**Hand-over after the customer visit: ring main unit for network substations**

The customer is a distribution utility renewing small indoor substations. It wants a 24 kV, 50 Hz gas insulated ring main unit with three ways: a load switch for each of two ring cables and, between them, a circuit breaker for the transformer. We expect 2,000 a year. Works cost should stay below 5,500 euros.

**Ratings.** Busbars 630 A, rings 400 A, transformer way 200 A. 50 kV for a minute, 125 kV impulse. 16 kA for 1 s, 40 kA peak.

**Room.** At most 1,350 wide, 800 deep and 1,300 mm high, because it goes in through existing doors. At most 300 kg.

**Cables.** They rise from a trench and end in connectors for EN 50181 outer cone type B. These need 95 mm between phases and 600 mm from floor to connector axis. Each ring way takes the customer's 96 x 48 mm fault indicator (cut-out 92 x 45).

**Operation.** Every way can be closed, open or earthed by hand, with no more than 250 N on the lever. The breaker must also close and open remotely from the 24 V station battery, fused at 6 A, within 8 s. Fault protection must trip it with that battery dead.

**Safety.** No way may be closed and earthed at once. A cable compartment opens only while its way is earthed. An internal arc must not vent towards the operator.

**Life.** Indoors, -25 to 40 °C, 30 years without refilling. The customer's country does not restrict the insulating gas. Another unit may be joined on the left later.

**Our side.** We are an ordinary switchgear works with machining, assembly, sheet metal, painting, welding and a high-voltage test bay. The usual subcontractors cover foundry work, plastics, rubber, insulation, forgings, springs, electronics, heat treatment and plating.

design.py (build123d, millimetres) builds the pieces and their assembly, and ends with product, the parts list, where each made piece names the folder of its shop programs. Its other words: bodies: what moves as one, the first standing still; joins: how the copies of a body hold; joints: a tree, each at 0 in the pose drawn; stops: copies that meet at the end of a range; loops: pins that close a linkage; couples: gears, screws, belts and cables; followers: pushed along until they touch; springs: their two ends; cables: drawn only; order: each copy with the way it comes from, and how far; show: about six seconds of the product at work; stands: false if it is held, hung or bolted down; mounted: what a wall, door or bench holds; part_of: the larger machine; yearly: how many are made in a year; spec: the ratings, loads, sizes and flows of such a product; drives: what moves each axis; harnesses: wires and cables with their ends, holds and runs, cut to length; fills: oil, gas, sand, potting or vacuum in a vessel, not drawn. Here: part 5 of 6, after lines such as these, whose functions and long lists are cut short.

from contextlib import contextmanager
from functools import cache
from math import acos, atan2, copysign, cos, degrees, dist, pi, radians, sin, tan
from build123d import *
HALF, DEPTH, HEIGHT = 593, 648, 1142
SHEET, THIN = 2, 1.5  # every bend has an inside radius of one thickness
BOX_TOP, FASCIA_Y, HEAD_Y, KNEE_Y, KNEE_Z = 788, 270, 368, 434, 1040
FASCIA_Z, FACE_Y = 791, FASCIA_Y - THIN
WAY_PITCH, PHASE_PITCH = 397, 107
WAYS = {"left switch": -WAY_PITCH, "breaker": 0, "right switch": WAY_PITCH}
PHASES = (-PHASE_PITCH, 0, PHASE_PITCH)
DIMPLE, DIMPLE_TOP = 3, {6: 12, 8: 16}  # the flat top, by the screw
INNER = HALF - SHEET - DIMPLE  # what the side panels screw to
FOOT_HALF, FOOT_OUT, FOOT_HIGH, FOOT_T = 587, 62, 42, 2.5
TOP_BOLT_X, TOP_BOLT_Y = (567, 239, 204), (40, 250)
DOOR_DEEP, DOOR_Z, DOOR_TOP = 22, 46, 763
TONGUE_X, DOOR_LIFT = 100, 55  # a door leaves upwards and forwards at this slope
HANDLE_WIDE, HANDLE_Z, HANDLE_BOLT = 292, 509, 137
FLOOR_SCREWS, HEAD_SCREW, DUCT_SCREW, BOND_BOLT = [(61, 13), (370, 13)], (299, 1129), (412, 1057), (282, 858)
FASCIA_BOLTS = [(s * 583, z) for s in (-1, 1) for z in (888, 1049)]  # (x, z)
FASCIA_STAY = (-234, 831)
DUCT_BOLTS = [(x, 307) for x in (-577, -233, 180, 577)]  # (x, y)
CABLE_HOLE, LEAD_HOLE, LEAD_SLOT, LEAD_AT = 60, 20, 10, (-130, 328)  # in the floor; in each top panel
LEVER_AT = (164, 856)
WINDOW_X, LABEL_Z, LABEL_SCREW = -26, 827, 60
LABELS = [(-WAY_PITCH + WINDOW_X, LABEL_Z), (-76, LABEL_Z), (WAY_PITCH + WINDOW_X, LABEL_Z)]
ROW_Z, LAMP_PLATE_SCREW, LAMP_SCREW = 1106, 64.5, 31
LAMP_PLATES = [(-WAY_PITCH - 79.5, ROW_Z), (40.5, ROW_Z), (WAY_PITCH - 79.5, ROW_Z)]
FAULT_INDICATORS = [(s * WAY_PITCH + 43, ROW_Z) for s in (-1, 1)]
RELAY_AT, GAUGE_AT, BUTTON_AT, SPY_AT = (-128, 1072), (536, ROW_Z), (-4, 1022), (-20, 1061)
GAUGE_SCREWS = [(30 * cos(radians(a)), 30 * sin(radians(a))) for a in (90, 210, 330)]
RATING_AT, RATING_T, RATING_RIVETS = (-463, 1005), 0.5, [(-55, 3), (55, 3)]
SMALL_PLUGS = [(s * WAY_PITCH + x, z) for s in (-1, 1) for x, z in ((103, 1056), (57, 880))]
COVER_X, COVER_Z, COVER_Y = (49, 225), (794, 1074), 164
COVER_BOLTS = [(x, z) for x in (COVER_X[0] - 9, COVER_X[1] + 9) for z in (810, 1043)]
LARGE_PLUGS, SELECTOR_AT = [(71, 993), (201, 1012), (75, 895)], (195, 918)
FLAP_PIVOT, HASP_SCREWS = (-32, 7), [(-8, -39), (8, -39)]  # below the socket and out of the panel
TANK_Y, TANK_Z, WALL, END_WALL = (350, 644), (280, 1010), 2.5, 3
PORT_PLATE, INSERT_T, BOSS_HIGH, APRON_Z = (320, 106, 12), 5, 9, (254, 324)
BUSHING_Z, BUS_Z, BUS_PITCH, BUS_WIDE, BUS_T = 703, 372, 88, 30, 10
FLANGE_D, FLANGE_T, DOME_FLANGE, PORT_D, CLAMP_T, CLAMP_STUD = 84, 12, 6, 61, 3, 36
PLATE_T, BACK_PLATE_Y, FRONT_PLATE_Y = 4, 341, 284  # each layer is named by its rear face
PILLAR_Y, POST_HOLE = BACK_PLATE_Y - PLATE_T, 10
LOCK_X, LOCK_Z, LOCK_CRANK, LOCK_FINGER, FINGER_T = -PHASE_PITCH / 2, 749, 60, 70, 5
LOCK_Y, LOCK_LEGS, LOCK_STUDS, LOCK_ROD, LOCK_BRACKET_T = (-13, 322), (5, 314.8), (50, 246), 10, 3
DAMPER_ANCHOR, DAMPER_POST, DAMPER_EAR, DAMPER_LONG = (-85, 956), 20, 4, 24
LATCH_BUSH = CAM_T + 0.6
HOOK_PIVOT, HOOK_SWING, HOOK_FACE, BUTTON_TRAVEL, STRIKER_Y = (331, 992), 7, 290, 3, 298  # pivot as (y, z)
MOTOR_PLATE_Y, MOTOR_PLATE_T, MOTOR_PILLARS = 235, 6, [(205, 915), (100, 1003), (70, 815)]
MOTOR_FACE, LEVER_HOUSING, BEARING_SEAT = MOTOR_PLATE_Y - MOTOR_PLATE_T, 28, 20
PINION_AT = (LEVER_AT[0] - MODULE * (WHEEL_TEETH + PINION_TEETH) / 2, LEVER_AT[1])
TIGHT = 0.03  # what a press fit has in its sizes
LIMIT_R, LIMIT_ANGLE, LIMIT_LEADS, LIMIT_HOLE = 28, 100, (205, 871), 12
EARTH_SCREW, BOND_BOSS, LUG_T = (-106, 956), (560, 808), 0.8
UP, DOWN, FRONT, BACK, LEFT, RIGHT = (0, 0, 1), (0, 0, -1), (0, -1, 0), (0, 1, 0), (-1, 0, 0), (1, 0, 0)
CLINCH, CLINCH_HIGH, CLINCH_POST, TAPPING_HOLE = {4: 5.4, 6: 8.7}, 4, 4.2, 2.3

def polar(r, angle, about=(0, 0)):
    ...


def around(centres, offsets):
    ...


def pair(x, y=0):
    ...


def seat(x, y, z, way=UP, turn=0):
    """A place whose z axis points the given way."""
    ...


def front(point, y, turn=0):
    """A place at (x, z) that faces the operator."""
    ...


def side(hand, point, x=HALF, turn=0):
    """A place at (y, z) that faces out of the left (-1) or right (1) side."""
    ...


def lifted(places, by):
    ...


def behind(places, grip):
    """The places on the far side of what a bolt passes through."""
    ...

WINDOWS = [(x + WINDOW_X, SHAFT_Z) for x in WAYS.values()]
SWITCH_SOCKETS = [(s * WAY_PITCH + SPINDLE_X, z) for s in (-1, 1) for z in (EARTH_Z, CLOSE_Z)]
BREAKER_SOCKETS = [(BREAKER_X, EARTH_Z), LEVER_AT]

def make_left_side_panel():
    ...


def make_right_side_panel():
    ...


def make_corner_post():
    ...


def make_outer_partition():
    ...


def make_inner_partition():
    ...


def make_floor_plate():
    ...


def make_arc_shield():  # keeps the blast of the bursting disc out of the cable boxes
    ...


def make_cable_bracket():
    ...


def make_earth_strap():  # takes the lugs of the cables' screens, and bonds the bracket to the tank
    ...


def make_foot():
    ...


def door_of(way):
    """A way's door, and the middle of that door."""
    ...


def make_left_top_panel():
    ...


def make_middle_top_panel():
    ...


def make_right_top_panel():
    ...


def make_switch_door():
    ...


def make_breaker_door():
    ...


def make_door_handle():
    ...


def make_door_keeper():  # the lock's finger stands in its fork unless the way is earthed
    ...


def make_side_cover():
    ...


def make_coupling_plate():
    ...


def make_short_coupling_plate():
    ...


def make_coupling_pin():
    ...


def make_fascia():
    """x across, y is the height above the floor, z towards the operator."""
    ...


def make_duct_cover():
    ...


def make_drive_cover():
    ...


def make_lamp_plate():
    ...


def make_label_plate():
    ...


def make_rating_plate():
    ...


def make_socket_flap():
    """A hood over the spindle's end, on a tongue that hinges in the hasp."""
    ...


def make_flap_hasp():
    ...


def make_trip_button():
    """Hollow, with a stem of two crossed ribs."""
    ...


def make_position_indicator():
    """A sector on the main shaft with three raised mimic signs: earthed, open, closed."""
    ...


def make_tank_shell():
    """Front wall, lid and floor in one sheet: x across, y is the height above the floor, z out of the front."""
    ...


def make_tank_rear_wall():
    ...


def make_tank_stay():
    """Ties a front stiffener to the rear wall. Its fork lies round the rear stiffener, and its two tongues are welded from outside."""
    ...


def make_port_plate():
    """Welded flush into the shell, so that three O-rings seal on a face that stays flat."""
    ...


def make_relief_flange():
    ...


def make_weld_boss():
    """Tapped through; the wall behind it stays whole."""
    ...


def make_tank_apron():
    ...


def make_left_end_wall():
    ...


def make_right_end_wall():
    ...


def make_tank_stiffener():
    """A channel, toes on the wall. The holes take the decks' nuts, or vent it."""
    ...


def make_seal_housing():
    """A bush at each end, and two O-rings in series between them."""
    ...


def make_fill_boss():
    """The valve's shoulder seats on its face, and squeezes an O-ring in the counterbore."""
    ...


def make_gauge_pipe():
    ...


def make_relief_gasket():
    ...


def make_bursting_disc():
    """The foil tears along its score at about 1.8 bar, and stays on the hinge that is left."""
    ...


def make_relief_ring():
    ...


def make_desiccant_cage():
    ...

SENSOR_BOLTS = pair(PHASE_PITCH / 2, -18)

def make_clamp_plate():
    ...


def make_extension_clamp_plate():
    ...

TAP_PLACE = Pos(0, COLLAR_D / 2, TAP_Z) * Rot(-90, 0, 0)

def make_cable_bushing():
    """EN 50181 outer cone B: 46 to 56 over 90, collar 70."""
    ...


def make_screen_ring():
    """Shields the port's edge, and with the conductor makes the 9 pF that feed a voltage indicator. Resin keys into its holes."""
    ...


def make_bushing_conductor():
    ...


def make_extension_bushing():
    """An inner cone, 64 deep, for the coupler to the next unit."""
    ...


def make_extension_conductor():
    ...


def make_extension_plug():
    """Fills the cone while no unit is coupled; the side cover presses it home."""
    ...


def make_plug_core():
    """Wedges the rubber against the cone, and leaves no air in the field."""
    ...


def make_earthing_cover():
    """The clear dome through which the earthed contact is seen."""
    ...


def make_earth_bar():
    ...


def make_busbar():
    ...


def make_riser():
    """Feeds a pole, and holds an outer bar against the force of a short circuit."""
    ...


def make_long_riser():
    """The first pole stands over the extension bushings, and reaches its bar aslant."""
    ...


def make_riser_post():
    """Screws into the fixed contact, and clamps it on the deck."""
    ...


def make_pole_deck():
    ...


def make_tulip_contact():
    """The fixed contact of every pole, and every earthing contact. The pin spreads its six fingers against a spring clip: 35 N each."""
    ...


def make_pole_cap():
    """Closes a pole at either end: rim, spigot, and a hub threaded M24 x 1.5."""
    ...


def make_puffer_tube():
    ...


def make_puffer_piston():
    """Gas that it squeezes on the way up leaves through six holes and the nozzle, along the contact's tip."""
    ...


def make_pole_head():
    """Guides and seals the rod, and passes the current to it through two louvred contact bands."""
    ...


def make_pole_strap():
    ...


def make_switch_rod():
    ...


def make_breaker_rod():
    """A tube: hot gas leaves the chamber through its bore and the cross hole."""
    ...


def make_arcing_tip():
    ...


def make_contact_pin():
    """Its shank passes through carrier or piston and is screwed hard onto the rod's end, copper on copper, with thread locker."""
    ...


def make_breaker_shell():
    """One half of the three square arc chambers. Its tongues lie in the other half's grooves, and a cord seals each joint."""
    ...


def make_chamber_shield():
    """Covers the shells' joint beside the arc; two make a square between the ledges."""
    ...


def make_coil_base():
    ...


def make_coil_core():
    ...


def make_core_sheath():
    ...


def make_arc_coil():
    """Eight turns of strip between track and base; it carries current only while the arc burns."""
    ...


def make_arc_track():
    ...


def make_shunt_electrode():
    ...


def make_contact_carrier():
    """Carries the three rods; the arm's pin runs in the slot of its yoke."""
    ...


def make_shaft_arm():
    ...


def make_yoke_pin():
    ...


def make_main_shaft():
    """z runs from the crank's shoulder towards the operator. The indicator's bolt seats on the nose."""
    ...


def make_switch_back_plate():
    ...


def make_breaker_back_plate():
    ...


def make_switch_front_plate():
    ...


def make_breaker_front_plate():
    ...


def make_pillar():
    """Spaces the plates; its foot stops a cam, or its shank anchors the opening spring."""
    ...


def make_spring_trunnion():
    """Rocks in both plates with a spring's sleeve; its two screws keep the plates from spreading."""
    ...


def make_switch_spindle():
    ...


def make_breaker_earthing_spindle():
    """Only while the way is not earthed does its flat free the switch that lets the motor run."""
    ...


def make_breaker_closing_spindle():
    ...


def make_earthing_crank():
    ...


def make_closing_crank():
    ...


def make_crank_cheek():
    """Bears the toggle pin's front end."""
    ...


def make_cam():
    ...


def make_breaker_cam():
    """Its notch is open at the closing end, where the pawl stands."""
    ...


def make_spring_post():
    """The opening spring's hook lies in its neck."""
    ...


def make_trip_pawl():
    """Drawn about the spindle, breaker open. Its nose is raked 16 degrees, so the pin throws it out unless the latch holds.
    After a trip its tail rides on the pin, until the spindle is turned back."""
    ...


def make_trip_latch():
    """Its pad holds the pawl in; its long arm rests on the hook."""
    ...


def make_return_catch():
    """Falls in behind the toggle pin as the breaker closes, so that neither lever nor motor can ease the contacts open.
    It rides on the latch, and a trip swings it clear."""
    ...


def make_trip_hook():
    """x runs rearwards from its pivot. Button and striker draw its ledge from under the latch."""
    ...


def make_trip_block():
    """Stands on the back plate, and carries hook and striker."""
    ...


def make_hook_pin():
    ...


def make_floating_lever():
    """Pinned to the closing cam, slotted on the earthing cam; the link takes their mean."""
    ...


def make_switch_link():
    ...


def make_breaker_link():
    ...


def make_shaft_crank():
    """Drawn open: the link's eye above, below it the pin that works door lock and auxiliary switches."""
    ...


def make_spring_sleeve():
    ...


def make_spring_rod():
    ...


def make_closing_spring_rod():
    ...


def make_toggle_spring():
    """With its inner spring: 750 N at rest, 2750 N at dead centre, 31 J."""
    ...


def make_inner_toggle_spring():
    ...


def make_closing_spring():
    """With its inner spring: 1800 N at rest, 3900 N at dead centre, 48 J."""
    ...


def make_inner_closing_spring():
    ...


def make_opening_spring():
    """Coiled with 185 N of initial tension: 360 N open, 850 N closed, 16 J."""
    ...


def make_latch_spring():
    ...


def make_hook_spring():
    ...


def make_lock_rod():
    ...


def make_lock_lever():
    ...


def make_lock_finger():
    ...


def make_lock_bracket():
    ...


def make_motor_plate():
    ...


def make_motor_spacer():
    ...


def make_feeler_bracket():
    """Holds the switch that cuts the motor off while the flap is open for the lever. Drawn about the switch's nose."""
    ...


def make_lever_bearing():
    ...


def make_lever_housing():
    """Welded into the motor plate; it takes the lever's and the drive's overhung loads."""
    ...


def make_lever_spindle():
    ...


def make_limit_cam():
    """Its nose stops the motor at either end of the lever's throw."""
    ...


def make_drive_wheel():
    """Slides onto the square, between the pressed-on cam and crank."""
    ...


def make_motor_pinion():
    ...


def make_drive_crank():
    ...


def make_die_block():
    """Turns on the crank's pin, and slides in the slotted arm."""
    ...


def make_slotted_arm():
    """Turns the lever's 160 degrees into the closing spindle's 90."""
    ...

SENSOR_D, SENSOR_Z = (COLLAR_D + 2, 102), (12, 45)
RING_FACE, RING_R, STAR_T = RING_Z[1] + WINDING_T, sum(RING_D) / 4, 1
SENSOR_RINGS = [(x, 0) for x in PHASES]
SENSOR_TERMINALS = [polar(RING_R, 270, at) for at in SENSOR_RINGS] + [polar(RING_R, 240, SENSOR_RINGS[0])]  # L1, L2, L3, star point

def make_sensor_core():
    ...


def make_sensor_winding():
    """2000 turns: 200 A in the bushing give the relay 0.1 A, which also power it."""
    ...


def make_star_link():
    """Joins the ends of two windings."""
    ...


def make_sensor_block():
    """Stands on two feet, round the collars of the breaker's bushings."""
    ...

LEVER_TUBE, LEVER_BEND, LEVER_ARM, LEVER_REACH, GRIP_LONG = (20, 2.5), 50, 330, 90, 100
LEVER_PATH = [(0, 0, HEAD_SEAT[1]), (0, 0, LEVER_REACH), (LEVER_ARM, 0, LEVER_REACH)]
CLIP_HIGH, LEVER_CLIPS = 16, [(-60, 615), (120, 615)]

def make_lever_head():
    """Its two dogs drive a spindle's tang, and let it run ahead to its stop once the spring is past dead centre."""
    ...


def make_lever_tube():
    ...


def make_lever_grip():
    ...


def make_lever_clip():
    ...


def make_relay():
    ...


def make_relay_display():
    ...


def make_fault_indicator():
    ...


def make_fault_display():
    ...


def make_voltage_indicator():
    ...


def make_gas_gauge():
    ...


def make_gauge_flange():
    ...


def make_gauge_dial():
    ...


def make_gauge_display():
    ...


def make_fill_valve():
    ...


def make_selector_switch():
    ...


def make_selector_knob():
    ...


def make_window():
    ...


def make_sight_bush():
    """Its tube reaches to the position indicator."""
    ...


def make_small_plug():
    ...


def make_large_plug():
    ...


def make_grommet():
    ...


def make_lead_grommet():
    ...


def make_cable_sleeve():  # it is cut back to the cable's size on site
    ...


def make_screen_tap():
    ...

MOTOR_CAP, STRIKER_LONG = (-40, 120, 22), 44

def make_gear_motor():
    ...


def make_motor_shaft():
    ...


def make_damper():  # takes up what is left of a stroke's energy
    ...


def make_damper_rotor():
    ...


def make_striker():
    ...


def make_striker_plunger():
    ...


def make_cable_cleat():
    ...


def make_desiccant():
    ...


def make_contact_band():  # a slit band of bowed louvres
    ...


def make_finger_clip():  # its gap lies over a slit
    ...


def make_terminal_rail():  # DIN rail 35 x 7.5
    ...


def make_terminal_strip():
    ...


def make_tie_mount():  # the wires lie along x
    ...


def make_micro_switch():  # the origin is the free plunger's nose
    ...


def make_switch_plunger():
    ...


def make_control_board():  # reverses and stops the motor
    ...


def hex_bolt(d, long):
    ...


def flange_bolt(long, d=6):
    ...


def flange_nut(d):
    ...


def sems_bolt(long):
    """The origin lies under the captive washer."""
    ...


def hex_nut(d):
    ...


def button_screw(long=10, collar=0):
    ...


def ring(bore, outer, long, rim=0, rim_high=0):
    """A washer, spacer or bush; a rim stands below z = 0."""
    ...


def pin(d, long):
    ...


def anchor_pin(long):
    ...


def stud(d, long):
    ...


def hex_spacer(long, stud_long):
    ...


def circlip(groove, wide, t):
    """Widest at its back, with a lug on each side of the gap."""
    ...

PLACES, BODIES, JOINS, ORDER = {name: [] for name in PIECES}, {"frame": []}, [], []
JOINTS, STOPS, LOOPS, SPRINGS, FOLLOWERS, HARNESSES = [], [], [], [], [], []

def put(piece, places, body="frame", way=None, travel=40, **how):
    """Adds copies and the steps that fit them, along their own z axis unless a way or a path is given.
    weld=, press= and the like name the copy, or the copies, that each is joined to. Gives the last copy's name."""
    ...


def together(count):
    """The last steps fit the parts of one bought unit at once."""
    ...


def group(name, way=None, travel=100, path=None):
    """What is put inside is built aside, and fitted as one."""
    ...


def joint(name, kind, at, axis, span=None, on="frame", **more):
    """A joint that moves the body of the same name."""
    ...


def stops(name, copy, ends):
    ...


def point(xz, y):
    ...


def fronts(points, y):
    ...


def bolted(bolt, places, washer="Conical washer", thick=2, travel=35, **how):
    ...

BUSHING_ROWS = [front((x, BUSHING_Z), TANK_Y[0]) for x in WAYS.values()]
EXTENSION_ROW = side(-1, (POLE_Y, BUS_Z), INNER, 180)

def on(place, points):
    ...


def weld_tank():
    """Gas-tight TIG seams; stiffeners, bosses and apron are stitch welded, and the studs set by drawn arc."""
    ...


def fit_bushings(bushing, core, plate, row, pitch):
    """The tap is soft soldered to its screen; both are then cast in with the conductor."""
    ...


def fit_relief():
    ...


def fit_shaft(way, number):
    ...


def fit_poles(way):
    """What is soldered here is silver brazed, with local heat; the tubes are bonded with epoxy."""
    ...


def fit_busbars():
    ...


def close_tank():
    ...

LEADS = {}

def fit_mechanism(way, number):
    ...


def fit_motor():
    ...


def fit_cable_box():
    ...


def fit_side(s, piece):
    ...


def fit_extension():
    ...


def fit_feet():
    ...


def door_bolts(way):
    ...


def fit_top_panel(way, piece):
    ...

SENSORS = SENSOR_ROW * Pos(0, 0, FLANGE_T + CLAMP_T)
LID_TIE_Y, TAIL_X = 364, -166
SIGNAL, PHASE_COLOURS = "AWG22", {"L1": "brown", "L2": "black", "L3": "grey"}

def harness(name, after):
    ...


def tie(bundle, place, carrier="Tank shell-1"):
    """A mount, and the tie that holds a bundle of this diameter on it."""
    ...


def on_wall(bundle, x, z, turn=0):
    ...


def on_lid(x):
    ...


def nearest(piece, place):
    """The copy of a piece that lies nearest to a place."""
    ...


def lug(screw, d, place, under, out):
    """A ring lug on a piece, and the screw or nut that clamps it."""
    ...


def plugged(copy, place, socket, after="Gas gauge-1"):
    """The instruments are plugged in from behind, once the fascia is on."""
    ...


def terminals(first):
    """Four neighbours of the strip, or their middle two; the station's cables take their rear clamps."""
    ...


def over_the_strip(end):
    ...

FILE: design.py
def fit_sensors():
    """The three wound cores are joined in star, and cast in one block with their terminals."""
    with group("current sensors", FRONT, 170):
        windings = []
        for place in on(SENSORS, SENSOR_RINGS):
            windings.append(put("Sensor winding", place, in_place="wound", glue=put("Sensor core", place)))
        links = [put("Star link", SENSORS * Pos(*at, RING_FACE), solder=windings[k:k + 2]) for k, at in enumerate(pair(PHASE_PITCH / 2))]
        posts = [put("Sensor terminal", SENSORS * Pos(*at, SENSOR_Z[1]), solder=windings[k % 3]) for k, at in enumerate(SENSOR_TERMINALS)]
        put("Sensor block", SENSORS, in_place="poured", overmould=windings + links + posts)
    bolted("Bolt M6x55", lifted(on(SENSORS, SENSOR_BOLTS), SENSOR_Z[1]), "Washer M6", 1.6, 60)


def wire_way(way, number, loom):
    """Taps to voltage indicator, and auxiliary switches to terminals. The lane runs up the tank, left of the mechanism."""
    ends, holds, runs, wires, cables = loom
    x0, tag = WAYS[way], way.split()[0] + "_"
    chassis = "Breaker back plate" if way == "breaker" else "Switch back plate"
    plate = nearest(chassis, Pos(x0, 0))
    run = lambda *via: runs.append([tag + v if isinstance(v, str) else [x0 + v[0], *v[1:]] if isinstance(v, tuple) else v for v in via])
    held = lambda **named: holds.update({tag + name: hold for name, hold in named.items()})
    held(far=on_wall(3, x0 + 55, 771), near=on_wall(4, x0 - 52, 771), lane=on_wall(8, x0 - 150, 900, 90), head=on_wall(9, x0 - 132, 990, 90),
         plate=tie(3, front((x0 - 78, 828), PILLAR_Y), plate), lid=on_lid(x0 - 85),
         grommet={"at": [x0 + LEAD_AT[0], LEAD_AT[1], BOX_TOP - 4], "along": list(UP)})
    for k, (phase, colour) in enumerate(PHASE_COLOURS.items()):
        ends[tag + phase] = lug("Bolt M4x6", 4, BUSHING_ROWS[number - 1] * Pos(PHASES[k], 0) * TAP_PLACE, "Screen tap", LEFT)
        wires.append([tag + phase, f"{tag}{phase}.1", f"{tag}lamps.{k + 1}", f"{SIGNAL} {colour} 600 V"])
    ends[tag + "earth"] = lug("Bolt M4x6", 4, front((x0 + EARTH_SCREW[0], EARTH_SCREW[1]), PILLAR_Y), chassis, LEFT)
    ends[tag + "lamps"] = plugged(f"Voltage indicator-{number}", front(LAMP_PLATES[number - 1], FACE_Y - THIN), "lamps")
    ends[tag + "signals"] = terminals({1: 1, 2: 5, 3: 17}[number])
    wires.append(["PE", f"{tag}earth.1", f"{tag}lamps.4", "0.75 mm2 green-yellow"])
    for k, (job, colour) in enumerate((("earthed", "white"), ("closed", "violet"))):
        ends[tag + job] = LEADS[f"{way} {job} signal"]
        wires += [[f"{tag}{job}_{n}", f"{tag}{job}.{n}", f"{tag}signals.{2 * k + n}", f"{SIGNAL} {colour}", 0.5] for n in (1, 2)]
    run("L3", 60, "far", 110, "near", 95, (-115, 330, 768), "grommet", 122, (-146, 334, 845), "lane", 95, "head")
    run("head", 85, (-122, 348, 1024), "lid")
    run("L2", 60, "near")
    run("L1", 53, "grommet")
    run("earthed", 50, "plate", 135, (-125, 331, 826), (-140, 331, 850), "lane")
    run("closed", 65, "lane")
    run("earth", 44, "head")
    if way == "breaker":
        fit_sensors()
        ends[tag + "striker"] = {"on": "Striker-1", "by": "lead", "at": [BUTTON_AT[0], STRIKER_Y, HOOK_PIVOT[1] - STRIKER_LONG],
                                 "out": list(DOWN), "row": list(BACK), "pitch": 3}
        ends.update({tag + job: plugged("Relay-1", front(RELAY_AT, FACE_Y), f"relay {job}") for job in ("input", "output")})
        ends[tag + "input"]["keyed"], ends[tag + "output"]["keyed"] = "coding pin in pole 1", "coding pin in pole 4"
        for k, (phase, colour) in enumerate({**PHASE_COLOURS, "N": "blue"}.items(), 1):
            ends[f"{tag}CT_{phase}"] = lug("Bolt M4x6", 4, SENSORS * Pos(*SENSOR_TERMINALS[k - 1], SENSOR_Z[1]), "Sensor terminal", DOWN)
            wires.append([f"CT_{phase}", f"{tag}CT_{phase}.1", f"{tag}input.{k}", f"0.75 mm2 {colour}", 0.2])
        wires += [[net, f"{tag}output.{k}", f"{tag}striker.{k}", f"{SIGNAL} {colour}", 1] for k, net, colour in ((1, "TRIP+", "red"), (2, "TRIP-", "black"))]
        ends["remote"] = terminals(9)
        wires += [[net, f"remote.{k}", f"{tag}output.{k + 2}", f"{SIGNAL} {colour}", 1] for k, net, colour in ((1, "REMOTE+", "grey"), (2, "REMOTE-", "black"))]
        held(trip=tie(3, front((-72, 977), PILLAR_Y), plate), lift=tie(6, seat(48, BACK_PLATE_Y, 1030, BACK, -45), plate))
        held(under3=on_wall(3, x0 + 45, 615), under2=on_wall(4, x0 - 62, 615), under1=on_wall(5, x0 - 175, 660, 90))
        run("CT_L3", 100, "under3", 107, "under2", 145, (-150, 340, 615), "under1", 135, (-172, 338, 725), (-140, 328, 762), "grommet")
        run("CT_L2", 100, "under2")
        run("CT_L1", 150, (-140, 316, 608), "under1")
        run("CT_N", 125, (-152, 316, 618), "under1")
        run("striker", 135, (-20, STRIKER_Y, 933), (-44, 310, 962), "trip", 80, (-105, 323, 972), "head")
        run("head", 125, (-150, 348, 1070), "input")
        run("head", 125, (-115, 348, 1070), "output")
        run("lid", 140, "lift", 130, (48, 340, 1090), "lamps")
    else:
        held(tail=on_wall(5, x0 + TAIL_X, 660, 90), lift=on_lid(x0 - 25))
        ends[tag + "cores"] = {"by": "open", "at": [x0 + TAIL_X, TANK_Y[0] - 7, 604], "out": list(UP)}
        ends[tag + "fault"] = plugged(f"Fault indicator-{(number + 1) // 2}", front(FAULT_INDICATORS[number // 2], FACE_Y), "fault")
        cores = [[f"{tag}fault_{phase}", str(k), str(k), colour, 0.05] for k, (phase, colour) in enumerate({**PHASE_COLOURS, "N": "blue"}.items(), 1)]
        cables.append({"kind": "4x0.25 cable", "d": 4.4, "from": tag + "cores", "to": tag + "fault", "cores": cores})
        run("cores", 57, "tail", 140, (-164, 335, 705), (-154, 322, 747), "grommet")
        run("head", 150, (-100, 335, 1085), "lamps")
        run("lid", 61, "lift", 135, (12, 368, 1070), "fault")


def fit_wiring():
    """One loom serves all ways. It is laid on the bare tank; the top panels' slots slide over it."""
    loom = ends, holds, runs, wires, _ = harness("Low-voltage loom", None)
    for number, way in enumerate(WAYS, 1):
        wire_way(way, number, loom)
    holds.update({f"lid{k}": on_lid(x) for k, x in enumerate((-310, -198, 90, 215), 1)})
    holds["bridge"] = tie(6, seat(203, BACK_PLATE_Y, 1032, BACK, -45), "Breaker back plate-1")
    holds["drive"] = tie(6, front((207, 1012), FRONT_PLATE_Y - PLATE_T, 90), "Breaker front plate-1")
    ends.update(supply=terminals(13), board={"board": "Control board-1", "ref": "J1"})
    for k, (net, colour, amps) in enumerate((("CLOSE", "orange", 0.1), ("+24V", "red", 3.5), ("0V", "black", 3.5), ("OPEN", "grey", 0.1)), 1):
        wires.append([net, f"supply.{k}", f"board.{k}", f"1 mm2 {colour}", amps])
    runs += [["left_lift", 114, "lid1", 114, "lid2", 115, "breaker_lid"], ["right_head", 90, [255, 350, 1024], "lid4", 127, "lid3"],
             ["lid3", 120, "bridge", 150, [220, 340, 1066], [210, 280, 1066], "drive", 148, [205, 256, 988], [190, 200, 990], "board"]]
    for mount, long, end in (("breaker_lid", 125, "left_signals"), ("breaker_lid", 145, "breaker_signals"), ("breaker_lid", 150, "remote"),
                             ("lid3", 150, "supply"), ("lid3", 128, "right_signals")):
        runs.append([mount, long, *over_the_strip(ends[end]), end])
    HARNESSES[-1]["after"] = holds["drive"]["tie"]


def bond_sides():
    for s, name in ((-1, "Left"), (1, "Right")):
        boss, bolt = front((s * BOND_BOSS[0], BOND_BOSS[1]), TANK_Y[0] - BOSS_HIGH), behind([side(s, BOND_BOLT)], SHEET + CLINCH_HIGH)[0]
        tank, panel = lug("Short flange bolt", 6, boss, "Weld boss", (s * 0.6, 0, 0.8)), lug("Nut M6", 6, bolt, "Clinch nut M6", DOWN)
        ends, _, runs, wires, _ = harness(f"{name} bonding lead", f"Nut M6-{len(PLACES['Nut M6'])}")
        ends.update(tank=tank, panel=panel)
        runs.append(["tank", 80, "panel"])
        wires.append(["PE", "tank.1", "panel.1", "4 mm2 green-yellow"])


def wire_motor():
    """Motor, limit switches, cut-outs and selector each plug into the control board."""
    board = lambda ref: {"board": "Control board-1", "ref": ref}
    cap = front(PINION_AT, MOTOR_FACE) * Pos(*MOTOR_CAP)
    ends, _, runs, wires, _ = harness("Motor lead", "@motor drive")
    ends.update(board=board("J2"), motor={"on": "Gear motor-1", "by": "lead", "at": list(cap.position), "out": list(UP), "row": list(BACK), "pitch": 4})
    runs.append(["motor", 75, [95, 194, 998], "board"])
    wires += [["MA", "board.1", "motor.1", "1 mm2 red", 3.5], ["MB", "board.2", "motor.2", "1 mm2 black", 3.5]]

    ends, holds, runs, wires, _ = harness("Limit switch leads", "@motor drive")
    ends.update(board={**board("J3"), "fitted_in_place": True}, closed=LEADS["closed limit"], open=LEADS["open limit"])
    holds["fork"] = {"at": point(LIMIT_LEADS, MOTOR_PLATE_Y + 6), "along": list(BACK)}
    runs += [["closed", 62, [204, 251, 858], "fork"], ["open", 62, [199, 251, 883], "fork"],
             ["fork", 118, point(LIMIT_LEADS, 222), [185, 204, 886], [150, 198, 915], "board"]]
    wires += [[net, f"board.{k}", end, f"{SIGNAL} {colour}", 0.05] for k, (net, end, colour) in
              enumerate((("LIMIT1", "closed.1", "orange"), ("RUN", "closed.2", "black"), ("RUN", "open.2", "black"), ("LIMIT2", "open.1", "grey")), 1)]

    ends, holds, runs, wires, _ = harness("Cut-out leads", "@motor drive")
    ends.update(board=board("J5"), earthed=LEADS["earthed cut-out"], lever=LEADS["lever cut-out"])
    holds["bearing"] = {"tie": "Lever housing-1", "at": point(polar(LEVER_HOUSING / 2 + 1.8, 0, LEVER_AT), 204), "along": list(BACK)}
    runs += [["earthed", 95, [184, 224, 992], [184, 204, 972], "board"],
             ["lever", 42, "bearing", 148, [182, 217, 872], [181, 219, 905], [183, 208, 945], [176, 194, 963], "board"]]
    wires += [[net, f"board.{k}", end, f"AWG24 {colour}", 0.05] for k, (net, end, colour) in
              enumerate((("RUN", "earthed.1", "black"), ("LINK", "earthed.2", "blue"), ("LINK", "lever.2", "blue"), ("FREE", "lever.1", "white")), 1)]

    ends, _, runs, wires, _ = harness("Selector lead", "Gas gauge-1")
    ends.update(board=board("J4"), selector={"on": "Selector switch-1", "by": "screw", "at": [SELECTOR_AT[0], COVER_Y + 32, SELECTOR_AT[1] + 10],
                                             "out": list(UP), "row": list(BACK), "pitch": 5})
    runs.append(["selector", 140, [185, 190, 975], "board"])
    wires += [["FREE", "board.1", "selector.1", f"{SIGNAL} white", 0.05], ["0V", "board.2", "selector.2", f"{SIGNAL} black", 0.05]]


def fit_flap(name, socket):
    pivot = socket * Pos(0, *FLAP_PIVOT)
    with group(name, FRONT):
        hasp = put("Flap hasp", socket)
        flap = put("Socket flap", socket, name)
        axle = put("Flap pin", pivot * Rot(0, 90, 0) * Pos(0, 0, -17), press=hasp)
    put("Screw M3x8", behind(on(socket, HASP_SCREWS), THIN), travel=15)
    joint(name, "hinge", pivot.position, RIGHT, (0, 90), holds_by=[flap, axle])


def fit_instrument(case, place, fronts_at, **how):
    copy = put(case, place, travel=80, **how)
    for piece, z in fronts_at.items():
        put(piece, lifted([place], z))
    together(1 + len(fronts_at))
    return copy


def fit_fascia():
    button = put("Trip button", front(BUTTON_AT, FASCIA_Y), "trip button")
    bolted("Fascia spacer", [front(FASCIA_STAY, TANK_Y[0] - BOSS_HIGH)], "Serrated washer", 1)
    with group("fascia", path=[[0, -190, 0], [0, 0, 380]]):
        fascia = put("Fascia", front((0, 0), FASCIA_Y))
        nuts = fronts(COVER_BOLTS, FACE_Y) + [seat(x, y, HEIGHT) for x, y in DUCT_BOLTS] + [side(s, HEAD_SCREW, INNER) for s in (-1, 1)]
        put("Clinch nut M6", behind(nuts, THIN), travel=10, press=fascia)
        screws = fronts(around(LABELS, pair(LABEL_SCREW)) + around(LAMP_PLATES, pair(LAMP_PLATE_SCREW)), FACE_Y)
        put("Clinch nut M4", behind(screws, THIN), press=fascia)
        put("Label plate", fronts(LABELS, FACE_Y))
        put("Lamp plate", fronts(LAMP_PLATES, FACE_Y))
        put("Screw M4x8", lifted(screws, THIN))
        put("Voltage indicator", fronts(LAMP_PLATES, FACE_Y - THIN))
        put("Black screw", fronts(around(LAMP_PLATES, pair(LAMP_SCREW)), FACE_Y - THIN - 3))
        put("Rating plate", front(RATING_AT, FACE_Y))
        put("Rivet", fronts(around([RATING_AT], RATING_RIVETS), FACE_Y - RATING_T))
        put("Window", front(SPY_AT, FACE_Y), snap=fascia)
        put("Sight bush", fronts(WINDOWS, FACE_Y), snap=fascia)
        put("Small plug", fronts(SMALL_PLUGS, FACE_Y), snap=fascia)
        for name, socket in zip((f"{way} switch {job} flap" for way in ("left", "right") for job in ("earthing", "closing")), SWITCH_SOCKETS):
            fit_flap(name, front(socket, FACE_Y))
        fit_instrument("Relay", front(RELAY_AT, FACE_Y), {"Relay display": 11}, snap=fascia)
        for at in FAULT_INDICATORS:
            fit_instrument("Fault indicator", front(at, FACE_Y), {"Fault display": 14.5}, snap=fascia)
    put("Flange bolt", fronts(FASCIA_BOLTS + [FASCIA_STAY], FACE_Y))
    put("Flange bolt", [seat(s * x, TOP_BOLT_Y[1], BOX_TOP) for s in (-1, 1) for x in TOP_BOLT_X], path=[[0, 0, 25], [0, -60, 0]])
    put("Button screw", [side(s, HEAD_SCREW, HALF - DIMPLE) for s in (-1, 1)])
    fit_instrument("Gas gauge", front(GAUGE_AT, FACE_Y), {"Gauge flange": 0, "Gauge dial": 8, "Gauge display": 8}, crimp="Gauge pipe-1")
    put("Black screw", fronts(around([GAUGE_AT], GAUGE_SCREWS), FACE_Y - THIN))
    joint("trip button", "slide", point(BUTTON_AT, FASCIA_Y), BACK, (0, BUTTON_TRAVEL), after={"trip hook": HOOK_SWING})
    stops("trip button", button, {0: fascia, BUTTON_TRAVEL: "Breaker front plate-1"})


def fit_covers():
    with group("drive cover", FRONT, 130):
        cover = put("Drive cover", front((0, 0), COVER_Y + THIN))
        put("Large plug", fronts(LARGE_PLUGS, COVER_Y), snap=cover)
        for job, socket in zip(("earthing", "closing"), BREAKER_SOCKETS):
            fit_flap(f"breaker {job} flap", front(socket, COVER_Y))
        switch = put("Selector switch", front(SELECTOR_AT, COVER_Y), travel=50)
        knob = put("Selector knob", front(SELECTOR_AT, COVER_Y), "selector")
        together(2)
        put("Selector nut", behind([front(SELECTOR_AT, COVER_Y)], THIN), travel=110)
    put("Short flange bolt", fronts(COVER_BOLTS, FACE_Y - THIN))
    joint("selector", "hinge", point(SELECTOR_AT, COVER_Y), FRONT, (0, 90), holds_by=[knob, switch])
    put("Duct cover", seat(0, FASCIA_Y, HEIGHT), travel=150)
    put("Flange bolt", [seat(x, y, HEIGHT + THIN) for x, y in DUCT_BOLTS])
    put("Tapping screw", [side(s, DUCT_SCREW) for s in (-1, 1)])


def stow_lever():
    feet = [seat(*at, TANK_Z[1] + BOSS_HIGH) for at in LEVER_CLIPS]
    clips = [put("Lever clip", foot) for foot in feet]
    bolted("Button screw", lifted(feet, 0.6), "Washer M6", 1.6)
    place = seat(WAY_PITCH / 2, LEVER_CLIPS[0][1] - LEVER_REACH, TANK_Z[1] + BOSS_HIGH + CLIP_HIGH, BACK, 180)
    with group("operating lever", UP):
        tube = put("Lever tube", place, clamp=clips)
        put("Lever head", place, way=FRONT, weld=tube)  # MAG fillet
        put("Lever grip", place * Pos(LEVER_PATH[-1]) * Rot(0, 90, 0), travel=GRIP_LONG + 10, press=tube)


DOOR_WAY, DOOR_TRAVEL, UNSCREWED = (0, *polar(1, 180 - DOOR_LIFT)), 450, 17 * 360


def fit_door(way):
    (piece, x), name, inside = door_of(way), f"{way} door", SHEET - DOOR_DEEP
    bolts = fronts(around([(x, HANDLE_Z)], pair(HANDLE_BOLT)), -DOOR_DEEP)
    with group(name, DOOR_WAY, DOOR_TRAVEL):
        panel = put(piece, front((x, DOOR_Z), inside), name)
        put("Door keeper", seat(WAYS[way] + LOCK_X + 33, inside, LOCK_Z - LOCK_FINGER - 9, BACK), name, weld=panel)  # spot welds
        put("Clinch nut M6", behind(bolts, SHEET), name, press=panel)
        put("Door handle", front((x, HANDLE_Z), -DOOR_DEEP), name)
        put("Short flange bolt", lifted(bolts, SHEET), name, path=[[0, -10.2, 0], [0, 0, -40]])
    undone = {}
    for k, place in enumerate(door_bolts(way), 1):
        put("Flange bolt", place, f"{name} bolt {k}")
        joint(f"{name} bolt {k}", "screw", place.position, UP, (0, UNSCREWED), pitch=1, comes_out=True)
        undone[f"{name} bolt {k}"] = UNSCREWED
    joint(name, "slide", (x, 0, DOOR_Z), DOOR_WAY, (0, DOOR_TRAVEL), comes_out=True, holds_by="hand", after=undone)


weld_tank()
fit_relief()
for row in BUSHING_ROWS:
    fit_bushings("Cable bushing", "Bushing conductor", "Clamp plate", row, PHASE_PITCH)
fit_bushings("Extension bushing", "Extension conductor", "Extension clamp plate", EXTENSION_ROW, BUS_PITCH)
for number, way in enumerate(WAYS, 1):
    fit_shaft(way, number)
    fit_poles(way)
fit_busbars()
close_tank()
for number, way in enumerate(WAYS, 1):
    fit_mechanism(way, number)
fit_motor()
wire_motor()
fit_wiring()
fit_cable_box()
fit_side(-1, "Left side panel")
fit_side(1, "Right side panel")
bond_sides()
fit_extension()
fit_feet()
for way, panel in zip(WAYS, ("Left top panel", "Middle top panel", "Right top panel")):
    fit_top_panel(way, panel)
fit_fascia()
fit_covers()
stow_lever()
for way in WAYS:
    fit_door(way)

if __name__ == "__main__":
    assembly = Compound(children=[
        *[place * make_left_side_panel() for place in PLACES["Left side panel"]],  # Left side panel
        *[place * make_right_side_panel() for place in PLACES["Right side panel"]],  # Right side panel
        *[place * make_left_top_panel() for place in PLACES["Left top panel"]],  # Left top panel
        *[place * make_middle_top_panel() for place in PLACES["Middle top panel"]],  # Middle top panel
        *[place * make_right_top_panel() for place in PLACES["Right top panel"]],  # Right top panel
        *[place * make_floor_plate() for place in PLACES["Floor plate"]],  # Floor plate
        *[place * make_switch_door() for place in PLACES["Switch door"]],  # Switch door
        *[place * make_breaker_door() for place in PLACES["Breaker door"]],  # Breaker door
        *[place * make_door_handle() for place in PLACES["Door handle"]],  # Door handle
        *[place * make_door_keeper() for place in PLACES["Door keeper"]],  # Door keeper
        *[place * make_side_cover() for place in PLACES["Side cover"]],  # Side cover
        *[place * make_duct_cover() for place in PLACES["Duct cover"]],  # Duct cover
        *[place * make_fascia() for place in PLACES["Fascia"]],  # Fascia
        *[place * make_drive_cover() for place in PLACES["Drive cover"]],  # Drive cover
        *[place * make_lamp_plate() for place in PLACES["Lamp plate"]],  # Lamp plate
        *[place * make_foot() for place in PLACES["Foot"]],  # Foot
        *[place * make_corner_post() for place in PLACES["Corner post"]],  # Corner post
        *[place * make_outer_partition() for place in PLACES["Outer partition"]],  # Outer partition
        *[place * make_inner_partition() for place in PLACES["Inner partition"]],  # Inner partition
        *[place * make_arc_shield() for place in PLACES["Arc shield"]],  # Arc shield
        *[place * make_cable_bracket() for place in PLACES["Cable bracket"]],  # Cable bracket
        *[place * make_lock_bracket() for place in PLACES["Lock bracket"]],  # Lock bracket
        *[place * make_feeler_bracket() for place in PLACES["Feeler bracket"]],  # Feeler bracket
        *[place * make_sensor_core() for place in PLACES["Sensor core"]],  # Sensor core
        *[place * make_sensor_winding() for place in PLACES["Sensor winding"]],  # Sensor winding
        *[place * make_star_link() for place in PLACES["Star link"]],  # Star link
        *[place * make_sensor_block() for place in PLACES["Sensor block"]],  # Sensor block
        *[place * make_lever_head() for place in PLACES["Lever head"]],  # Lever head
        *[place * make_lever_tube() for place in PLACES["Lever tube"]],  # Lever tube
        *[place * make_coupling_plate() for place in PLACES["Coupling plate"]],  # Coupling plate
        *[place * make_short_coupling_plate() for place in PLACES["Short coupling plate"]],  # Short coupling plate
        *[place * make_lock_rod() for place in PLACES["Lock rod"]],  # Lock rod
        *[place * make_lock_lever() for place in PLACES["Lock lever"]],  # Lock lever
        *[place * make_lock_finger() for place in PLACES["Lock finger"]],  # Lock finger
        *[place * make_trip_block() for place in PLACES["Trip block"]],  # Trip block
        *[place * make_limit_cam() for place in PLACES["Limit cam"]],  # Limit cam
        *[place * make_coil_core() for place in PLACES["Coil core"]],  # Coil core
        *[place * make_switch_back_plate() for place in PLACES["Switch back plate"]],  # Switch back plate
        *[place * make_breaker_back_plate() for place in PLACES["Breaker back plate"]],  # Breaker back plate
        *[place * make_switch_front_plate() for place in PLACES["Switch front plate"]],  # Switch front plate
        *[place * make_breaker_front_plate() for place in PLACES["Breaker front plate"]],  # Breaker front plate
        *[place * make_motor_plate() for place in PLACES["Motor plate"]],  # Motor plate
        *[place * make_earthing_crank() for place in PLACES["Earthing crank"]],  # Earthing crank
        *[place * make_closing_crank() for place in PLACES["Closing crank"]],  # Closing crank
        *[place * make_crank_cheek() for place in PLACES["Crank cheek"]],  # Crank cheek
        *[place * make_cam() for place in PLACES["Cam"]],  # Cam
        *[place * make_breaker_cam() for place in PLACES["Breaker cam"]],  # Breaker cam
        *[place * make_trip_pawl() for place in PLACES["Trip pawl"]],  # Trip pawl
        *[place * make_trip_latch() for place in PLACES["Trip latch"]],  # Trip latch
        *[place * make_return_catch() for place in PLACES["Return catch"]],  # Return catch
        *[place * make_trip_hook() for place in PLACES["Trip hook"]],  # Trip hook
        *[place * make_floating_lever() for place in PLACES["Floating lever"]],  # Floating lever
        *[place * make_switch_link() for place in PLACES["Switch link"]],  # Switch link
        *[place * make_breaker_link() for place in PLACES["Breaker link"]],  # Breaker link
        *[place * make_shaft_crank() for place in PLACES["Shaft crank"]],  # Shaft crank
        *[place * make_drive_crank() for place in PLACES["Drive crank"]],  # Drive crank
        *[place * make_slotted_arm() for place in PLACES["Slotted arm"]],  # Slotted arm
        *[place * make_switch_spindle() for place in PLACES["Switch spindle"]],  # Switch spindle
        *[place * make_breaker_earthing_spindle() for place in PLACES["Breaker earthing spindle"]],  # Breaker earthing spindle
        *[place * make_breaker_closing_spindle() for place in PLACES["Breaker closing spindle"]],  # Breaker closing spindle
        *[place * make_lever_spindle() for place in PLACES["Lever spindle"]],  # Lever spindle
        *[place * make_drive_wheel() for place in PLACES["Drive wheel"]],  # Drive wheel
        *[place * make_motor_pinion() for place in PLACES["Motor pinion"]],  # Motor pinion
        *[place * make_coupling_pin() for place in PLACES["Coupling pin"]],  # Coupling pin
        *[place * make_pillar() for place in PLACES["Pillar"]],  # Pillar
        *[place * make_spring_trunnion() for place in PLACES["Spring trunnion"]],  # Spring trunnion
        *[place * make_spring_sleeve() for place in PLACES["Spring sleeve"]],  # Spring sleeve
        *[place * make_spring_rod() for place in PLACES["Spring rod"]],  # Spring rod
        *[place * make_closing_spring_rod() for place in PLACES["Closing spring rod"]],  # Closing spring rod
        *[place * make_hook_pin() for place in PLACES["Hook pin"]],  # Hook pin
        *[place * make_toggle_spring() for place in PLACES["Toggle spring"]],  # Toggle spring
        *[place * make_inner_toggle_spring() for place in PLACES["Inner toggle spring"]],  # Inner toggle spring
        *[place * make_closing_spring() for place in PLACES["Closing spring"]],  # Closing spring
        *[place * make_inner_closing_spring() for place in PLACES["Inner closing spring"]],  # Inner closing spring
        *[place * make_opening_spring() for place in PLACES["Opening spring"]],  # Opening spring
        *[place * make_latch_spring() for place in PLACES["Latch spring"]],  # Latch spring
        *[place * make_hook_spring() for place in PLACES["Hook spring"]],  # Hook spring
        *[place * make_lever_bearing() for place in PLACES["Lever bearing"]],  # Lever bearing
        *[place * make_lever_housing() for place in PLACES["Lever housing"]],  # Lever housing
        *[place * make_motor_spacer() for place in PLACES["Motor spacer"]],  # Motor spacer
        *[place * make_spring_post() for place in PLACES["Spring post"]],  # Spring post
        *[place * make_die_block() for place in PLACES["Die block"]],  # Die block
        *[place * make_tank_shell() for place in PLACES["Tank shell"]],  # Tank shell
        *[place * make_tank_rear_wall() for place in PLACES["Tank rear wall"]],  # Tank rear wall
        *[place * make_left_end_wall() for place in PLACES["Left end wall"]],  # Left end wall
        *[place * make_right_end_wall() for place in PLACES["Right end wall"]],  # Right end wall
        *[place * make_tank_stiffener() for place in PLACES["Tank stiffener"]],  # Tank stiffener
        *[place * make_tank_stay() for place in PLACES["Tank stay"]],  # Tank stay

        *[place * make_port_plate() for place in PLACES["Port plate"]],  # Port plate
        *[place * make_relief_flange() for place in PLACES["Relief flange"]],  # Relief flange
        *[place * make_weld_boss() for place in PLACES["Weld boss"]],  # Weld boss
        *[place * make_tank_apron() for place in PLACES["Tank apron"]],  # Tank apron
        *[place * make_seal_housing() for place in PLACES["Seal housing"]],  # Seal housing
        *[place * make_fill_boss() for place in PLACES["Fill boss"]],  # Fill boss
        *[place * make_gauge_pipe() for place in PLACES["Gauge pipe"]],  # Gauge pipe
        *[place * make_relief_ring() for place in PLACES["Relief ring"]],  # Relief ring
        *[place * make_desiccant_cage() for place in PLACES["Desiccant cage"]],  # Desiccant cage
        *[place * make_clamp_plate() for place in PLACES["Clamp plate"]],  # Clamp plate
        *[place * make_extension_clamp_plate() for place in PLACES["Extension clamp plate"]],  # Extension clamp plate
        *[place * make_main_shaft() for place in PLACES["Main shaft"]],  # Main shaft
        *[place * make_bursting_disc() for place in PLACES["Bursting disc"]],  # Bursting disc
        *[place * make_rating_plate() for place in PLACES["Rating plate"]],  # Rating plate
        *[place * make_relief_gasket() for place in PLACES["Relief gasket"]],  # Relief gasket
        *[place * make_extension_plug() for place in PLACES["Extension plug"]],  # Extension plug
        *[place * make_cable_bushing() for place in PLACES["Cable bushing"]],  # Cable bushing
        *[place * make_plug_core() for place in PLACES["Plug core"]],  # Plug core
        *[place * make_extension_bushing() for place in PLACES["Extension bushing"]],  # Extension bushing
        *[place * make_bushing_conductor() for place in PLACES["Bushing conductor"]],  # Bushing conductor
        *[place * make_extension_conductor() for place in PLACES["Extension conductor"]],  # Extension conductor
        *[place * make_busbar() for place in PLACES["Busbar"]],  # Busbar
        *[place * make_riser() for place in PLACES["Riser"]],  # Riser
        *[place * make_long_riser() for place in PLACES["Long riser"]],  # Long riser
        *[place * make_earth_bar() for place in PLACES["Earth bar"]],  # Earth bar
        *[place * make_earth_strap() for place in PLACES["Earth strap"]],  # Earth strap
        *[place * make_screen_ring() for place in PLACES["Screen ring"]],  # Screen ring
        *[place * make_chamber_shield() for place in PLACES["Chamber shield"]],  # Chamber shield
        *[place * make_pole_strap() for place in PLACES["Pole strap"]],  # Pole strap
        *[place * make_coil_base() for place in PLACES["Coil base"]],  # Coil base
        *[place * make_shunt_electrode() for place in PLACES["Shunt electrode"]],  # Shunt electrode
        *[place * make_pole_head() for place in PLACES["Pole head"]],  # Pole head
        *[place * make_switch_rod() for place in PLACES["Switch rod"]],  # Switch rod
        *[place * make_breaker_rod() for place in PLACES["Breaker rod"]],  # Breaker rod
        *[place * make_contact_pin() for place in PLACES["Contact pin"]],  # Contact pin
        *[place * make_riser_post() for place in PLACES["Riser post"]],  # Riser post
        *[place * make_tulip_contact() for place in PLACES["Tulip contact"]],  # Tulip contact
        *[place * make_arc_track() for place in PLACES["Arc track"]],  # Arc track
        *[place * make_arcing_tip() for place in PLACES["Arcing tip"]],  # Arcing tip
        *[place * make_arc_coil() for place in PLACES["Arc coil"]],  # Arc coil
        *[place * make_core_sheath() for place in PLACES["Core sheath"]],  # Core sheath
        *[place * make_pole_deck() for place in PLACES["Pole deck"]],  # Pole deck
        *[place * make_puffer_tube() for place in PLACES["Puffer tube"]],  # Puffer tube
        *[place * make_yoke_pin() for place in PLACES["Yoke pin"]],  # Yoke pin
        *[place * make_contact_carrier() for place in PLACES["Contact carrier"]],  # Contact carrier
        *[place * make_shaft_arm() for place in PLACES["Shaft arm"]],  # Shaft arm
        *[place * make_pole_cap() for place in PLACES["Pole cap"]],  # Pole cap
        *[place * make_puffer_piston() for place in PLACES["Puffer piston"]],  # Puffer piston
        *[place * make_breaker_shell() for place in PLACES["Breaker shell"]],  # Breaker shell
        *[place * make_earthing_cover() for place in PLACES["Earthing cover"]],  # Earthing cover
        *[place * make_socket_flap() for place in PLACES["Socket flap"]],  # Socket flap
        *[place * make_position_indicator() for place in PLACES["Position indicator"]],  # Position indicator
        *[place * make_trip_button() for place in PLACES["Trip button"]],  # Trip button
        *[place * make_label_plate() for place in PLACES["Label plate"]],  # Label plate
        *[place * make_flap_hasp() for place in PLACES["Flap hasp"]],  # Flap hasp
        *[place * make_control_board() for place in PLACES["Control board"]],  # Control board
        *[place * make_relay() for place in PLACES["Relay"]],  # Relay
        *[place * make_relay_display() for place in PLACES["Relay display"]],  # Relay display
        *[place * make_fault_indicator() for place in PLACES["Fault indicator"]],  # Fault indicator
        *[place * make_fault_display() for place in PLACES["Fault display"]],  # Fault display
        *[place * make_voltage_indicator() for place in PLACES["Voltage indicator"]],  # Voltage indicator
        *[place * make_gas_gauge() for place in PLACES["Gas gauge"]],  # Gas gauge
        *[place * make_gauge_flange() for place in PLACES["Gauge flange"]],  # Gauge flange
        *[place * make_gauge_dial() for place in PLACES["Gauge dial"]],  # Gauge dial
        *[place * make_gauge_display() for place in PLACES["Gauge display"]],  # Gauge display
        *[place * make_fill_valve() for place in PLACES["Fill valve"]],  # Fill valve
        *[place * make_selector_switch() for place in PLACES["Selector switch"]],  # Selector switch
        *[place * ring(22, 29, 6) for place in PLACES["Selector nut"]],  # Selector nut
        *[place * make_selector_knob() for place in PLACES["Selector knob"]],  # Selector knob
        *[place * make_gear_motor() for place in PLACES["Gear motor"]],  # Gear motor
        *[place * make_motor_shaft() for place in PLACES["Motor shaft"]],  # Motor shaft
        *[place * make_damper() for place in PLACES["Damper"]],  # Damper
        *[place * make_damper_rotor() for place in PLACES["Damper rotor"]],  # Damper rotor
        *[place * make_striker() for place in PLACES["Striker"]],  # Striker
        *[place * make_striker_plunger() for place in PLACES["Striker plunger"]],  # Striker plunger
        *[place * make_cable_cleat() for place in PLACES["Cable cleat"]],  # Cable cleat
        *[place * make_lever_grip() for place in PLACES["Lever grip"]],  # Lever grip
        *[place * make_lever_clip() for place in PLACES["Lever clip"]],  # Lever clip
        *[place * make_desiccant() for place in PLACES["Desiccant"]],  # Desiccant
        *[place * make_terminal_rail() for place in PLACES["Terminal rail"]],  # Terminal rail
        *[place * make_terminal_strip() for place in PLACES["Terminal strip"]],  # Terminal strip
        *[place * make_window() for place in PLACES["Window"]],  # Window
        *[place * make_sight_bush() for place in PLACES["Sight bush"]],  # Sight bush
        *[place * make_small_plug() for place in PLACES["Small plug"]],  # Small plug
        *[place * make_large_plug() for place in PLACES["Large plug"]],  # Large plug
        *[place * make_grommet() for place in PLACES["Grommet"]],  # Grommet
        *[place * make_lead_grommet() for place in PLACES["Lead grommet"]],  # Lead grommet
        *[place * ring(9, LIMIT_HOLE + TIGHT, MOTOR_PLATE_T + 1, 15, 1.5) for place in PLACES["Lead bush"]],  # Lead bush
        *[place * make_tie_mount() for place in PLACES["Tie mount"]],  # Tie mount
        *[place * make_micro_switch() for place in PLACES["Micro switch"]],  # Micro switch
        *[place * make_switch_plunger() for place in PLACES["Switch plunger"]],  # Switch plunger
        *[place * make_cable_sleeve() for place in PLACES["Cable sleeve"]],  # Cable sleeve
        *[place * make_screen_tap() for place in PLACES["Screen tap"]],  # Screen tap
        *[place * make_screen_tap() for place in PLACES["Sensor terminal"]],  # Sensor terminal
        *[place * make_finger_clip() for place in PLACES["Finger clip"]],  # Finger clip
        *[place * make_contact_band() for place in PLACES["Contact band"]],  # Contact band
        *[place * ring(20, 23, 15) for place in PLACES["Shaft bush"]],  # Shaft bush
        *[place * ring(12, 16, 4, 22, 5.5) for place in PLACES["Rear bush"]],  # Rear bush
        *[place * ring(16, 20, 4, 24, 1.5) for place in PLACES["Front bush"]],  # Front bush
        *[place * ring(6.2, 10, LATCH_BUSH) for place in PLACES["Latch bush"]],  # Latch bush
        *[place * ring(6.4, 12, DOME_FLANGE) for place in PLACES["Clamp spacer 6"]],  # Clamp spacer 6
        *[place * ring(6.4, 12, FLANGE_T) for place in PLACES["Clamp spacer 12"]],  # Clamp spacer 12
        *[place * hex_spacer(DAMPER_POST, 10) for place in PLACES["Damper post"]],  # Damper post
        *[place * hex_spacer(70, 8) for place in PLACES["Fascia spacer"]],  # Fascia spacer
        *[place * ring(6.4, 11, 1) for place in PLACES["Serrated washer"]],  # Serrated washer
        *[place * ring(LOCK_ROD - 0.15, 18.4, 1.3) for place in PLACES["Push-on washer"]],  # Push-on washer
        *[place * circlip(19, 2.6, 1.2) for place in PLACES["Shaft circlip"]],  # Shaft circlip
        *[place * circlip(15.2, 2.2, 1) for place in PLACES["Spindle circlip"]],  # Spindle circlip
        *[place * pin(3, 34) for place in PLACES["Flap pin"]],  # Flap pin
        *[place * pin(5, 45) for place in PLACES["Arm pin"]],  # Arm pin
        *[place * anchor_pin(12) for place in PLACES["Anchor pin 5x12"]],  # Anchor pin 5x12
        *[place * anchor_pin(16) for place in PLACES["Anchor pin 5x16"]],  # Anchor pin 5x16
        *[place * flange_bolt(16) for place in PLACES["Flange bolt"]],  # Flange bolt
        *[place * flange_bolt(10) for place in PLACES["Short flange bolt"]],  # Short flange bolt
        *[place * flange_bolt(20) for place in PLACES["Long flange bolt"]],  # Long flange bolt
        *[place * button_screw(16, 13.6) for place in PLACES["Plate screw"]],  # Plate screw
        *[place * hex_bolt(6, FOOT_T + 2) for place in PLACES["Floor bolt"]],  # Floor bolt
        *[place * ring(6.6, 22, 2) for place in PLACES["Floor washer"]],  # Floor washer
        *[place * stud(6, 14) for place in PLACES["Weld stud M6x14"]],  # Weld stud M6x14
        *[place * stud(6, 25) for place in PLACES["Weld stud M6x25"]],  # Weld stud M6x25
        *[place * stud(8, 22) for place in PLACES["Weld stud M8x22"]],  # Weld stud M8x22
        *[place * stud(10, 20) for place in PLACES["Weld stud M10x20"]],  # Weld stud M10x20
        *[place * hex_bolt(4, 6) for place in PLACES["Bolt M4x6"]],  # Bolt M4x6
        *[place * hex_bolt(6, 55) for place in PLACES["Bolt M6x55"]],  # Bolt M6x55
        *[place * hex_bolt(8, 16) for place in PLACES["Bolt M8x16"]],  # Bolt M8x16
        *[place * hex_bolt(8, 25) for place in PLACES["Bolt M8x25"]],  # Bolt M8x25
        *[place * hex_bolt(8, 60) for place in PLACES["Bolt M8x60"]],  # Bolt M8x60
        *[place * sems_bolt(20) for place in PLACES["Sems bolt M10x20"]],  # Sems bolt M10x20
        *[place * sems_bolt(25) for place in PLACES["Sems bolt M10x25"]],  # Sems bolt M10x25
        *[place * sems_bolt(30) for place in PLACES["Sems bolt M10x30"]],  # Sems bolt M10x30
        *[place * hex_bolt(10, 25) for place in PLACES["Bolt M10x25"]],  # Bolt M10x25
        *[place * hex_bolt(10, 30) for place in PLACES["Bolt M10x30"]],  # Bolt M10x30
        *[place * hex_bolt(10, 35) for place in PLACES["Bolt M10x35"]],  # Bolt M10x35
        *[place * flange_bolt(16, 5) for place in PLACES["Flange bolt M5"]],  # Flange bolt M5
        *[place * flange_nut(5) for place in PLACES["Flange nut M5"]],  # Flange nut M5
        *[place * flange_nut(10) for place in PLACES["Flange nut M10"]],  # Flange nut M10
        *[place * hex_nut(2) for place in PLACES["Nut M2"]],  # Nut M2
        *[place * hex_nut(5) for place in PLACES["Nut M5"]],  # Nut M5
        *[place * hex_nut(6) for place in PLACES["Nut M6"]],  # Nut M6
